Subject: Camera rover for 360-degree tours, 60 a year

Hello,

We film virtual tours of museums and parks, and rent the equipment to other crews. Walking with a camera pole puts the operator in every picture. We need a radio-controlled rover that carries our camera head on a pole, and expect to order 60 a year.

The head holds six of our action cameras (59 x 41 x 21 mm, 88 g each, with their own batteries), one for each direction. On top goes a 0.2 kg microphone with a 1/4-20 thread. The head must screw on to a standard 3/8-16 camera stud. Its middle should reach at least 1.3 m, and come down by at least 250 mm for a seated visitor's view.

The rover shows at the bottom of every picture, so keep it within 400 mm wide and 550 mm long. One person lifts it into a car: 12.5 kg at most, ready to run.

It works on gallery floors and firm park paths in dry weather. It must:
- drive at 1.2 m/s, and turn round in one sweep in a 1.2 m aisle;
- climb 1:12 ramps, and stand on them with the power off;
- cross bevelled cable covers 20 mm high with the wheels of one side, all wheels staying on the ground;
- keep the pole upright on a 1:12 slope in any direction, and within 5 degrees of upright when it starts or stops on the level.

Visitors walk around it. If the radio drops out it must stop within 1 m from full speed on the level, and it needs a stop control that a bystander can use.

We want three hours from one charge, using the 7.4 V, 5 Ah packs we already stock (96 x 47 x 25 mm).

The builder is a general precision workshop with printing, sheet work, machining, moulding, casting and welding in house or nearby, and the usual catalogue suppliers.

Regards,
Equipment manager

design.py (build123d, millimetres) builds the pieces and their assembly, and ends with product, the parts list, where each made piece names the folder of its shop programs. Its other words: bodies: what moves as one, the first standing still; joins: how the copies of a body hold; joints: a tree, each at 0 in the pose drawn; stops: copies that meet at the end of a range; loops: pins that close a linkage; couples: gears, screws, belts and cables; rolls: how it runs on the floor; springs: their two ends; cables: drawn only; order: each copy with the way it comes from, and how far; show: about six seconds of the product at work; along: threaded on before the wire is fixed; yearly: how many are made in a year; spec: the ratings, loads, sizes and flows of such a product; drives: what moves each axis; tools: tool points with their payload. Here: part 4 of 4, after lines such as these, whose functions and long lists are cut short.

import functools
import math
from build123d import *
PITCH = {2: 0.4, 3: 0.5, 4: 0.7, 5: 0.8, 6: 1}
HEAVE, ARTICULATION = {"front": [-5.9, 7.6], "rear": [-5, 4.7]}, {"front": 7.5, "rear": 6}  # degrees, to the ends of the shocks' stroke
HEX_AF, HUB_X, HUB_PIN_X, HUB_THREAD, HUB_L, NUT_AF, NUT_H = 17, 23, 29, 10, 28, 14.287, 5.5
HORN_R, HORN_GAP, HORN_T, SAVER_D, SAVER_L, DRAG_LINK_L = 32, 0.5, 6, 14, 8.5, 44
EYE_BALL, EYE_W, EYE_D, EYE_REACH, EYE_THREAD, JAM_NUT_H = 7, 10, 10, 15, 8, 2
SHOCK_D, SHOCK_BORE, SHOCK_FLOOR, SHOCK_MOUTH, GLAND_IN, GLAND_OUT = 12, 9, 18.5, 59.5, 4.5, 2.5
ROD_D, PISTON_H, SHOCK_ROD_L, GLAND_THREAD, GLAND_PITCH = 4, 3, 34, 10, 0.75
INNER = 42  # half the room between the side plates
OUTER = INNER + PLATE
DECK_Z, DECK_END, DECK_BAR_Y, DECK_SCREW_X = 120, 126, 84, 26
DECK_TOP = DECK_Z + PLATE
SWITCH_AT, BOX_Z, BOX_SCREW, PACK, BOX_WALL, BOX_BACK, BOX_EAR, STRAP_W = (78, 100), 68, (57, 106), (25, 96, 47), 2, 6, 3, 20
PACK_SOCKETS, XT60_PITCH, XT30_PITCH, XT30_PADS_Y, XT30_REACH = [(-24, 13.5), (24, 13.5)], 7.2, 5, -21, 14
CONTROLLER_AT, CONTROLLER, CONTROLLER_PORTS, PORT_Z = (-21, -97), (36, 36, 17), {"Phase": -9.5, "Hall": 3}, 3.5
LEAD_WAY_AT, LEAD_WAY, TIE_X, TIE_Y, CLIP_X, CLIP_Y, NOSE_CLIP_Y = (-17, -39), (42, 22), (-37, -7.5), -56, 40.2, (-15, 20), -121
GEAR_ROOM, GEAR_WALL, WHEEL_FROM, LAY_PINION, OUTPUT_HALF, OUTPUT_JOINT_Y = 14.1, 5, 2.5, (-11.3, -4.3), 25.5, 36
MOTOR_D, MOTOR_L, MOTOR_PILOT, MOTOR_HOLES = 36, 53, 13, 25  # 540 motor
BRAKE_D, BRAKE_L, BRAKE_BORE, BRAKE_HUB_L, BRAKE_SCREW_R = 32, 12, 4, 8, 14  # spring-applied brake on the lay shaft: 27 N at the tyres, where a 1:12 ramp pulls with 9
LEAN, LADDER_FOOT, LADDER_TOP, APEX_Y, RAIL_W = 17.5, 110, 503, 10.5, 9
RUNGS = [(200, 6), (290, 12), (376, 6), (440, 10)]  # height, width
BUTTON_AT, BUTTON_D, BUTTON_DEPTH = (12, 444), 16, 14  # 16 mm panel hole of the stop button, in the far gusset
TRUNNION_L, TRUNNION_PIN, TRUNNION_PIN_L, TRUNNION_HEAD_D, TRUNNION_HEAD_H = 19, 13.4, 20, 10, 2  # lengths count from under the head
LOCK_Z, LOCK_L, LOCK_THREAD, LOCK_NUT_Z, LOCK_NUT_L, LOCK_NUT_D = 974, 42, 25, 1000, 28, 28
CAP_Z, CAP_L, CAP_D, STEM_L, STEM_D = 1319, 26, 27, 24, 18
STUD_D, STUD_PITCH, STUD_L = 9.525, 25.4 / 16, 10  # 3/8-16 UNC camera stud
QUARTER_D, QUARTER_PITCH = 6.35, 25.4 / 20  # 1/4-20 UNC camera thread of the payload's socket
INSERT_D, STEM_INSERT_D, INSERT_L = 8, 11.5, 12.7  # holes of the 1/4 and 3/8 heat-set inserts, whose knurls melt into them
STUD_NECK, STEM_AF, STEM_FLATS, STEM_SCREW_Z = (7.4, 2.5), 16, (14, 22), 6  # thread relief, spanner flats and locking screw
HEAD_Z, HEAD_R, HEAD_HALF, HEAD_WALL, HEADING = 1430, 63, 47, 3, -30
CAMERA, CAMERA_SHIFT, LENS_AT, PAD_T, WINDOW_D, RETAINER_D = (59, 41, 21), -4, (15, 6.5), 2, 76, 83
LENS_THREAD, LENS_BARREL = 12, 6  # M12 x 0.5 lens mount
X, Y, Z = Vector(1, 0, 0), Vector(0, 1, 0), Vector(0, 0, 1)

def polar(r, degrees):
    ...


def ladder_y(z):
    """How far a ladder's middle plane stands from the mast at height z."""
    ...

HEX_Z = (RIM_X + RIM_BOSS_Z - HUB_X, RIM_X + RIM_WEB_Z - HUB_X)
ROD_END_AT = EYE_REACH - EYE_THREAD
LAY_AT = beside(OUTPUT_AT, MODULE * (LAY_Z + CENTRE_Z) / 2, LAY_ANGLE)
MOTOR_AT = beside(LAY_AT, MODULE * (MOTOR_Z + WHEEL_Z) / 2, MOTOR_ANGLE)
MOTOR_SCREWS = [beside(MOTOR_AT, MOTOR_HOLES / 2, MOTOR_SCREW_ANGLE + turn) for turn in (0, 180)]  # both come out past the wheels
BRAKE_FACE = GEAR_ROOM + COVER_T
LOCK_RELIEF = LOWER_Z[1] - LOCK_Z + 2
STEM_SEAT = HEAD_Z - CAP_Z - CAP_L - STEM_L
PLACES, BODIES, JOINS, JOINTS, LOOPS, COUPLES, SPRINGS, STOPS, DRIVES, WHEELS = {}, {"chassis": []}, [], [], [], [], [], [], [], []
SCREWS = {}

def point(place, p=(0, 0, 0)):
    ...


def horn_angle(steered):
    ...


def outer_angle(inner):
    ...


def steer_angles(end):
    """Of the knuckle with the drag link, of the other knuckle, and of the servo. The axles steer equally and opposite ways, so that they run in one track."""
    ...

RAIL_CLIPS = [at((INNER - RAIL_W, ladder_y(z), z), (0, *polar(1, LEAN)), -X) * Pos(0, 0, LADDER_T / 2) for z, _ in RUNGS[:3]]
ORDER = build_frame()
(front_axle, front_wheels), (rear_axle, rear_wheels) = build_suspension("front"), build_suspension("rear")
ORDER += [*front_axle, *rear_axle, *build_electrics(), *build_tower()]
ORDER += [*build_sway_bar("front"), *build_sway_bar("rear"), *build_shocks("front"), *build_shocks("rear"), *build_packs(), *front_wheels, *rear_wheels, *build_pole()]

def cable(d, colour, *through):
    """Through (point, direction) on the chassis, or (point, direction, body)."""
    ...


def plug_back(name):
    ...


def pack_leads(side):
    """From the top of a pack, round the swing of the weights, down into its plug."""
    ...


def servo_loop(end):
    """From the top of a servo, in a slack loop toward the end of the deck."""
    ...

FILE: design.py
def stop_lead():
    """From the stop button over the rear ladder's top rung, and down the back of its rail."""
    (y, z), (rung, _), down = BUTTON_AT, RUNGS[-1], Vector(0, *polar(1, LEAN - 90))
    x, plug = BUTTON_DEPTH - OUTER - 2, plug_back("stop")
    return cable(2, "black", ((x + 2, y + 2, z + 4), X + 2 * Y), ((x + 7, ladder_y(rung), z + 5), Y), ((0, ladder_y(rung) + 6, rung), X), ((INNER - RAIL_W, ladder_y(rung - 25) + 6, rung - 25), down),
                 *[(point(clip, (0, 0, 3)), down) for clip in RAIL_CLIPS[::-1]], ((29, ladder_y(165) + 3, 165), -Z), (plug + (-3, 5, 11), X - Y - Z), (plug, -Z))


def brake_lead():
    """From the brake round the gearbox, and up through the deck."""
    (x, z), y, plug = LAY_AT, 3 - BRAKE_FACE - BRAKE_L, plug_back("brake")
    return cable(2, "black", ((x + BRAKE_D / 2, y, z), X), ((34, -10, z + 5), Y), ((30, 22, z + 10), Y), ((24, 38, DECK_Z), Z), ((36, 50, DECK_TOP + 6), X + Y), (plug + (8, -10, -1), Y), (plug, -X))


def harness():
    run, under, block = DECK_TOP + 3, DECK_Z - 4, GEAR_ROOM + GEAR_WALL + MOTOR_L - 4
    face, (sy, sz), tab = CONTROLLER_AT[1] + CONTROLLER[1] / 2, SWITCH_AT, OUTER - 17.1
    cables = [*pack_leads(-1), *pack_leads(1), stop_lead(), brake_lead()]
    for k, colour in enumerate(("red", "black")):
        x = -13 + 3.3 * k
        cables.append(cable(3, colour, ((x + 2.5, face, run), Y), ((x, TIE_Y, run), Y), ((x, -5, run), Y), (plug_back("supply") + X * XT30_PITCH * (k - 0.5), Y)))
    for k, colour in enumerate(("blue", "yellow", "orange")):
        x, z = -33 + 3.3 * k, MOTOR_AT[1] + 5.5 * (k - 1)
        cables.append(cable(3, colour, ((x, plug_back("Phase").Y, run), Y), ((x, -51, run), Y), ((x, -29, under), Y), ((x, 20, under), Y), ((-36, block - 12, z), Y), ((-MOTOR_D / 2 - 6, block, z), X)))
    first, second = (plug_back("switch") + X * e * 1.25 for e in (-1, 1))
    return cables + [
        cable(1.2, "red", (first, -Y), ((first.X, 53, DECK_Z), -Z), ((first.X, sy - 2, sz), Y), ((tab + 1.5, sy + 3.5, sz), X)),
        cable(1.2, "black", (second, -Y), ((second.X, 53, DECK_Z), -Z), ((tab + 3, sy - 3.9, sz), Y)),
        cable(2.5, "black", (plug_back("Hall"), Y), ((-20, TIE_Y, run), Y), ((-23, 18, run), Y), ((-22, 55, MOTOR_AT[1]), Y), ((-22, block - 3, MOTOR_AT[1]), Y)),
        cable(2, "orange", ((-37, face, run + 7), Y), ((-CLIP_X, CLIP_Y[0] - 6, run), Y), ((-CLIP_X, CLIP_Y[1] + 6, run), Y), ((-24, 38, run), X), (plug_back("throttle"), Y)),
        cable(2, "yellow", (plug_back("Radio"), Y), ((CLIP_X, -40, run), Y), ((CLIP_X, CLIP_Y[1] + 6, run), Y), (plug_back("receiver"), Y)),
        cable(2, "black", *servo_loop("front"), ((0, -DECK_END - 2, run), Y), ((0, 30, run), Y), (plug_back("front"), Y)),
        cable(2, "black", *servo_loop("rear"), (plug_back("rear"), -Y))]


def thread(male, d, pitch, z0, z1, x=0, y=0):
    return {"male": male, "d": d, "pitch": pitch, "from": [x, y, z0], "to": [x, y, z1]}


def rod_threads(length, piston_h):
    return [thread(True, ROD_D, PITCH[ROD_D], 0, piston_h + 1), thread(True, ROD_D, PITCH[ROD_D], length - EYE_THREAD, length)]


def body_threads(mouth):
    return [thread(True, ROD_D, PITCH[ROD_D], ROD_END_AT, EYE_REACH - 1.6), thread(False, GLAND_THREAD, GLAND_PITCH, mouth - GLAND_IN - 1.5, mouth)]


def made(material, finish, *names, **more):
    return {name: {"folder": name.lower().replace(" ", "_"), "material": material, "finish": finish, **more} for name in names}


ALUMINIUM, STEEL, STAINLESS, BRASS = "aluminium 6061-T6", "alloy steel 42CrMo4", "stainless steel 303", "brass C360"
BLACK, BRIGHT, RED = "#1c1c1e anodised aluminium", "aluminium", "#b3122e anodised aluminium"
BEARING_NAMES = {"688": "BEARING 688", "685": "BEARING 685", "F688": "flanged ball bearing F688-2RS, 8 x 16 x 5", "F685": "flanged ball bearing F685-2RS, 5 x 11 x 5"}
MOTOR = "sensored brushless 540 motor with Hall encoder, 1000 rpm/V, 7.4 V, 18 A peak, 0.06 N m rated, 0.17 N m peak"
SERVO = "low-profile steering servo with potentiometer, metal gears, 7.4 V, 2 N m, 0.2 s per 60 degrees"
SAVER, TYRE = "servo saver with 32 mm horn, 25-tooth spline, gives way at 2 N m", "1/8 buggy tyre 110 x 42 with closed-cell foam"
BALL_END, CAMERA_NAME = "nylon ball rod end with self-locking M4 thread, 3 mm eye", "action camera 59 x 41 x 21 with its own cell and card"
BRAKE = "spring-applied electromagnetic brake 32 x 12, 0.14 N m, 4 mm D-bore, 16 ohm coil for 5.5 to 7.5 V"
DAMPER = "sealed silicone-oil disc damper, FDT-47 size, both ways, 8 mm square bore, 2 N m at 20 rpm, 0.4 N m at 1 rpm"
STOP_BUTTON = "latching mushroom stop button with its nut, 16 mm, one normally closed contact, 3 A at 30 V DC"

PIECES = {
    **made(ALUMINIUM, BLACK, "Side plate", "Deck", "Deck bar", "Gearbox case", "Gearbox cover", "Axle housing", "Axle cover", "Axle tube", "Pinion carrier", "Hub carrier",
           "Hub carrier mirrored", "Knuckle", "Knuckle mirrored", "Wishbone", "Lower link", "Ladder", "Gusset", "Damper gusset", "Apex plate", "Brace bar", "Brace strip", "Column",
           "Servo mount", "Sway arm", "Gimbal ring", "Gimbal hub", "Buffer collar", "Pole clamp", "Clamp lever", "Pole foot", "Pole ferrule", "Lower tube", "Upper tube"),
    **made(ALUMINIUM, BLACK, "Lock sleeve", threads=[thread(True, LOCK_THREAD, 1, LOCK_RELIEF + 2, LOCK_L)]),
    **made(ALUMINIUM, BLACK, "Lock nut", threads=[thread(False, LOCK_THREAD, 1, 0, 18)]),
    **made(ALUMINIUM, BLACK, "Pole cap", threads=[thread(True, STUD_D, STUD_PITCH, CAP_L + STUD_NECK[1], CAP_L + STUD_L)]),
    **made(ALUMINIUM, BLACK, "Head stem", threads=[thread(False, STUD_D, STUD_PITCH, 0, STUD_L + 3), thread(True, STUD_D, STUD_PITCH, STEM_L + STUD_NECK[1], STEM_L + STUD_L)]),
    **made(ALUMINIUM, BRIGHT, "Cross spacer", "Shock post"),
    **made(ALUMINIUM, BRIGHT, "Shock body", threads=body_threads(SHOCK_MOUTH)),
    **made(BRASS, "nickel", "Shock gland", threads=[thread(True, GLAND_THREAD, GLAND_PITCH, -GLAND_IN, -1.3)]),
    **made(BRASS, "brass", "Shock piston", threads=[thread(False, ROD_D, 0.7, 0, PISTON_H)]),
    **made(STAINLESS, "stainless steel", "Shock rod", threads=rod_threads(SHOCK_ROD_L, PISTON_H)),
    **made("free-cutting steel 11SMnPb30", "blackened steel", "Tie rod", "Drag link", "Weight spindle"),
    **made("spring steel", "steel", "Front spring", "Rear spring"),
    **made("spring steel", "blackened steel", "Torsion bar"),
    **made(ALUMINIUM, RED, "Wheel hub", threads=[thread(True, HUB_THREAD, 1, HEX_Z[1] + 2, HUB_L)]),
    **made(ALUMINIUM, RED, "Wheel nut", threads=[thread(False, HUB_THREAD, 1, 0, NUT_H)]),
    **made(STEEL, "blackened steel", "Joint barrel", "Stub axle", "Shaft sleeve", "Shaft slider", "Differential case", "Differential lid", "Pinion shaft",
           "Spur wheel", "Centre wheel", "Output shaft", "Trunnion", "Damper trunnion"),
    **made("case-hardening steel 16MnCr5", "blackened steel", "Joint yoke", "Lay shaft"),
    **made("hardened shaft steel", "steel", "Half shaft"),
    **made(BRASS, "brass", "Kingpin bush", "Pivot bush", "Torsion bush"),
    **made("mild steel S235", "#55575b paint", "Counterweight"),
    **made("mild steel S235", "blackened steel", "Weight cap", "Trim weight"),
    **made("PA6", "white plastic", "Rim"),
    **made("acetal (POM)", "black plastic", "Lock collet", flexible=True),
    **made("PA6", "black plastic", "Guide bush"),
    **made("ASA", "black plastic", "Battery box", "Camera cage"),
    **made("ASA", "dark grey plastic", "Receiver hood"),
    **made("aluminium 5052-H32", BLACK, "Camera retainer"),
    **made("foam", "black foam", "Camera pad"),
    **made("FR4", "black plastic", "Power board"),
    **{piece: {"bought": "{} M{}x{}".format(*size), "finish": "blackened steel"} for piece, size in SCREWS.items()},
    **{f"Bearing {kind} {ring} ring": {"bought": name, "material": "bearing steel 100Cr6", "finish": "steel"} for kind, name in BEARING_NAMES.items() for ring in ("inner", "outer")},
    "Lock nut M3": {"bought": "ISO10511 M3", "finish": "blackened steel"},
    "Jam nut": {"bought": "ISO4035 M4"},
    "Side nut": {"bought": "ISO4035 M5", "finish": "blackened steel"},
    "Lever washer": {"bought": "ISO7089 M5"},
    "Retainer insert": {"bought": "INSERT M2x4"},
    "Cage insert": {"bought": "heat-set brass insert 1/4-20 x 12.7 for an 8 mm hole", "material": BRASS, "finish": "brass", "threads": [thread(False, QUARTER_D, QUARTER_PITCH, 0, -INSERT_L)]},
    "Stem insert": {"bought": "heat-set brass insert 3/8-16 x 12.7 for an 11.5 mm hole", "material": BRASS, "finish": "brass", "threads": [thread(False, STUD_D, STUD_PITCH, 0, -INSERT_L)]},
    "Tyre": {"bought": TYRE, "material": "rubber NR", "finish": "#2b2b2b rubber"},
    "Tyre foam": {"bought": TYRE, "material": "foam", "finish": "grey foam"},
    "Drop link": {"bought": "ROD M4x16"},
    "Centre pin": {"bought": "ISO2338 3x16"},
    "Lever spacer": {"bought": "round spacer 10 x 5.3 x 13", "material": ALUMINIUM, "finish": BLACK},
    "Mast buffer": {"bought": "rubber tube 2 1/4 x 1 1/4 inch, 60 Shore A, cut to 25 mm", "material": "rubber EPDM", "finish": "black rubber"},
    "Mast damper": {"bought": DAMPER, "finish": "blackened steel", "grams": 42},
    "Mast damper rotor": {"bought": DAMPER, "finish": "black plastic", "grams": 8},
    "Damper spacer": {"bought": "round spacer 8 x 3.2 x 3", "material": ALUMINIUM, "finish": BLACK},
    "Damper washer": {"bought": "ISO7089 M3", "finish": "blackened steel"},
    **{piece: {"bought": f"steel shim rings {size}, 0.1 and 0.2 thick, stacked to fit", "material": "spring steel", "finish": "steel"}
       for piece, size in (("Axle shim", "8 x 10"), ("Pinion shim", "DIN 988, 16 x 22"))},
    "Joint pin": {"bought": "hardened dowel pin ISO 8734, 2 m6 x 14", "material": "bearing steel 100Cr6", "finish": "steel"},
    "Tube pin": {"bought": "ISO2338 2x6"},
    **{piece: {"bought": f"slotted spring pin ISO 8752, 3 x {length}", "material": "spring steel", "finish": "blackened steel"} for piece, length in (("Hub pin", 14), ("Trunnion pin", TRUNNION_PIN_L))},
    "Cover dowel": {"bought": "ISO2338 3x10"},
    "Spider pin": {"bought": "ISO2338 3x24"},
    "Spindle pin": {"bought": "ISO2338 4x32"},
    "Rod seal": {"bought": "ORING 4x1", "material": "rubber NBR"},
    "Spacer": {"bought": "round spacer 6 x 3.2 x 5", "material": ALUMINIUM, "finish": BRIGHT},
    "Weight key": {"bought": "ISO2338 5x60"},
    "Ball end": {"bought": BALL_END, "material": "PA6", "finish": "black plastic", "threads": [thread(False, ROD_D, 0.7, EYE_REACH, ROD_END_AT - 0.8)]},
    "Ball end ball": {"bought": BALL_END, "material": "stainless steel 303", "finish": "steel"},
    "Crown wheel": {"bought": "plain straight bevel ring gear of a 3:1 pair, 42 teeth, module 0.8, 20 degrees, face 4, bore 25 H7, mounting distance 9, hardened",
                    "material": "case-hardening steel 16MnCr5", "finish": "steel"},
    "Bevel pinion": {"bought": "plain straight bevel pinion of a 3:1 pair, 14 teeth, module 0.8, 20 degrees, face 4, D-bore 5 x 4.5, mounting distance 17.5, hardened",
                     "material": "case-hardening steel 16MnCr5", "finish": "steel"},
    "Side gear": {"bought": "differential side gear, 16 teeth, module 0.8, hardened", "material": "sintered steel", "finish": "steel"},
    "Spider gear": {"bought": "differential spider gear, 10 teeth, module 0.8, hardened", "material": "sintered steel", "finish": "steel"},
    "Motor pinion": {"bought": "motor pinion, 18 teeth, module 0.6, 5 mm bore, hardened", "material": "case-hardening steel 16MnCr5", "finish": "steel",
                     "threads": [{"male": False, "d": 3, "pitch": 0.5, "from": [5.5, 0, 2.5], "to": [2.5, 0, 2.5]}]},
    "Drive motor": {"bought": MOTOR, "finish": BRIGHT, "grams": 135, "threads": [thread(False, 3, 0.5, 0, -6, x - MOTOR_AT[0], y - MOTOR_AT[1]) for x, y in MOTOR_SCREWS]},
    "Drive motor rotor": {"bought": MOTOR, "finish": "steel", "grams": 50},
    "Steering servo": {"bought": SERVO, "finish": "black plastic", "grams": 48},
    "Steering servo output": {"bought": SERVO, "finish": "steel", "grams": 2, "threads": [thread(False, 3, 0.5, -11.5, -5.5)]},
    "Servo horn": {"bought": SAVER, "material": ALUMINIUM, "finish": BLACK, "threads": [thread(False, 3, 0.5, SAVER_L, SAVER_L + HORN_T, HORN_R)]},
    "Saver ring": {"bought": SAVER, "material": "spring steel", "finish": "blackened steel"},
    "Speed controller": {"bought": "sensored brushless speed controller 60 A, 7.4 V, with speed loop, hill hold and low-voltage cut-off", "finish": "#8a8c8e paint", "grams": 55},
    "Radio receiver": {"bought": "2.4 GHz receiver with serial output and fail-safe, 7.4 V", "finish": "black plastic", "grams": 9},
    "Battery pack": {"bought": "lithium-polymer battery pack 7.4 V 5 Ah with protection and thermistor", "finish": "black plastic", "grams": 220},
    "Battery strap": {"bought": "hook-and-loop strap 20 mm", "material": "fabric", "finish": "black fabric", "flexible": True, "grams": 4},
    "Deck grommet": {"bought": "grommet strip for 3 mm panels, cut to length", "material": "rubber EPDM", "finish": "black rubber"},
    "Cable tie": {"bought": "cable tie 2.5 x 100", "material": "PA6", "finish": "black plastic", "flexible": True},
    "Cable clip": {"bought": "self-adhesive cable clip", "material": "PA6", "finish": "black plastic"},
    "Main switch": {"bought": "rocker switch 20 A at 14 V DC, 19 x 13 cut-out", "finish": "red plastic", "grams": 5},
    "Stop button head": {"bought": STOP_BUTTON, "finish": "red plastic", "grams": 4},
    "Stop button": {"bought": STOP_BUTTON, "finish": "black plastic", "grams": 8, "threads": [thread(True, BUTTON_D, 1, 0, -8)]},
    "Stop button nut": {"bought": STOP_BUTTON, "finish": "black plastic", "grams": 1, "threads": [thread(False, BUTTON_D, 1, 0, 3)]},
    "Drive brake": {"bought": BRAKE, "finish": "blackened steel", "grams": 55},
    "Drive brake disc": {"bought": BRAKE, "finish": "steel", "grams": 5},
    "Brake socket": {"bought": "JST PH two-pole board connector", "material": "PA6", "finish": "white plastic"},
    "Brake plug": {"bought": "JST PH two-pole lead plug", "material": "PA6", "finish": "white plastic"},
    "Pack socket": {"bought": "XT60 male board connector 30 A", "finish": "yellow plastic", "grams": 4},
    "Pack plug": {"bought": "XT60 female lead plug 30 A", "finish": "yellow plastic", "grams": 4},
    "Supply socket": {"bought": "XT30 female board connector 30 A peak", "finish": "yellow plastic", "grams": 1.5},
    "Supply plug": {"bought": "XT30 male lead plug 30 A peak", "finish": "yellow plastic", "grams": 1.5},
    "Phase plug": {"bought": "MR30 three-pole lead plug 30 A peak", "finish": "yellow plastic", "grams": 2},
    **{f"{kind} {half}": {"bought": f"JST XH {poles}-pole {name}", "material": "PA6", "finish": "white plastic"}
       for kind, poles in (("Signal", "three"), ("Two-pole", "two")) for half, name in (("socket", "board connector"), ("plug", "lead plug"))},
    "Hall plug": {"bought": "JST ZH six-pole lead plug", "material": "PA6", "finish": "white plastic"},
    "Radio plug": {"bought": "three-pole radio-control lead plug", "material": "PA6", "finish": "black plastic"},
    "Camera": {"bought": CAMERA_NAME, "finish": "#b4b4b2 plastic", "grams": 80, "threads": [thread(False, LENS_THREAD, 0.5, 0, -LENS_BARREL - 1, *LENS_AT)]},
    "Camera lens": {"bought": CAMERA_NAME, "finish": "black plastic", "grams": 8, "threads": [thread(True, LENS_THREAD, 0.5, 0, -LENS_BARREL)]},
}

# With all wheels on the floor the body rolls over both axles at once, so one axle's roll follows the other's.
FREEDOMS = ["drive", "mast pitch", "mast roll", "rear axle.turn", *[f"{end} {name}" for end in HEAVE for name in ("suspension", "steering")]]
for each in JOINTS:
    own = "rear axle.turn" if each["name"] in ("front axle", "rear axle") else each["name"]
    if own in FREEDOMS:
        each["after"] = {name: 0 for name in FREEDOMS if name != own}


def scenes(*changes):
    pose = dict.fromkeys(FREEDOMS, 0)
    return [{"move": dict(pose := {**pose, **change}), "seconds": seconds} for seconds, change in changes]


def steering(inner):
    return {f"{end} steering": round(horn_angle(angle) - steer_angles(end)[1]) for end, angle in (("front", -inner), ("rear", outer_angle(inner)))}


product = {
    "name": "Remote-controlled camera rover with a gimballed pole",
    "yearly": 60,
    "pieces": PIECES,
    "bodies": BODIES,
    "joins": JOINS,
    "joints": JOINTS,
    "stops": STOPS,
    "loops": LOOPS,
    "couples": COUPLES,
    "springs": SPRINGS,
    "drives": DRIVES,
    "tools": [{"on": "Camera cage-1", "at": [0, 0, HEAD_Z + STEM_SEAT], "payload_kg": 0.2}],  # a microphone and recorder in the top socket, beside the six cameras drawn
    # Rail 1, 7.4 V, 8 A (23 A peak): two 5 Ah packs, each by a 1.5 mm2 pair and an XT60 plug to its 20 A fuse and its two back-to-back MOSFETs on the power board.
    #   The board's selector picks one pack at a time, so they never meet.
    # Stop loop, 0.5 A: the main switch and the stop button in series, each by a pair and a two-pole plug. It carries the gates' and the brake's current, so either cuts all drives and lets the brake fall in.
    # Drive brake, 0.45 A: rail 2, by a pair and a PH plug, through the limiter's brake MOSFET into the stop loop.
    # Speed controller, 18 A peak: rail 1 by a 1.5 mm2 pair and an XT30 plug; its command from the limiter by the orange lead, whose middle (BEC) wire ends on an open pin.
    # Drive motor: the controller's bridge, by three 1.5 mm2 phase leads under the deck and an MR30 plug; its Hall encoder by a six-core lead. The controller brakes and holds it.
    # Rails 2 and 3, 7.4 V, 3 A each: rail 1 through a fuse each. Rail 2 feeds the front servo, the receiver and the brake, rail 3 the rear servo.
    # Steering servos, with their own drivers and potentiometers: the limiter, by a three-core lead each. Receiver: to the limiter by the yellow three-core lead.
    # Rail 4, 3.3 V, 10 mA: the board's regulator, for the limiter.
    # The cameras run on their own cells and are started by their own wireless remote, so no lead goes up the pole.
    "cables": harness(),
    "rolls": {"along": [0, -1, 0], "wheels": WHEELS, "driven_by": "front wheel 1"},  # all four wheels are driven
    "order": ORDER,
    "show": scenes((0.4, {"clamp lever": 360, "twist lock": 360}),
                   (1, {"pole height": -160, "head heading": 60}),
                   (0.4, {"clamp lever": 0, "twist lock": 0}),
                   (1.2, {"drive": 540, **steering(0), "mast pitch": 5}),
                   (1.6, {"drive": 1620, **steering(25), "mast pitch": 0, "mast roll": 5}),
                   (1.4, {"drive": 2160, "front steering": 0, "rear steering": 0, "mast pitch": -3, "mast roll": -3})),
    "spec": {
        "grams": 10000,
        "size": [321, 481, 1492],
        "volts": 7.4,
        "run_hours": 3,
        "mates": [["Pole cap-1", "3/8-16"], ["Cage insert-1", "1/4-20"]],
    },
}
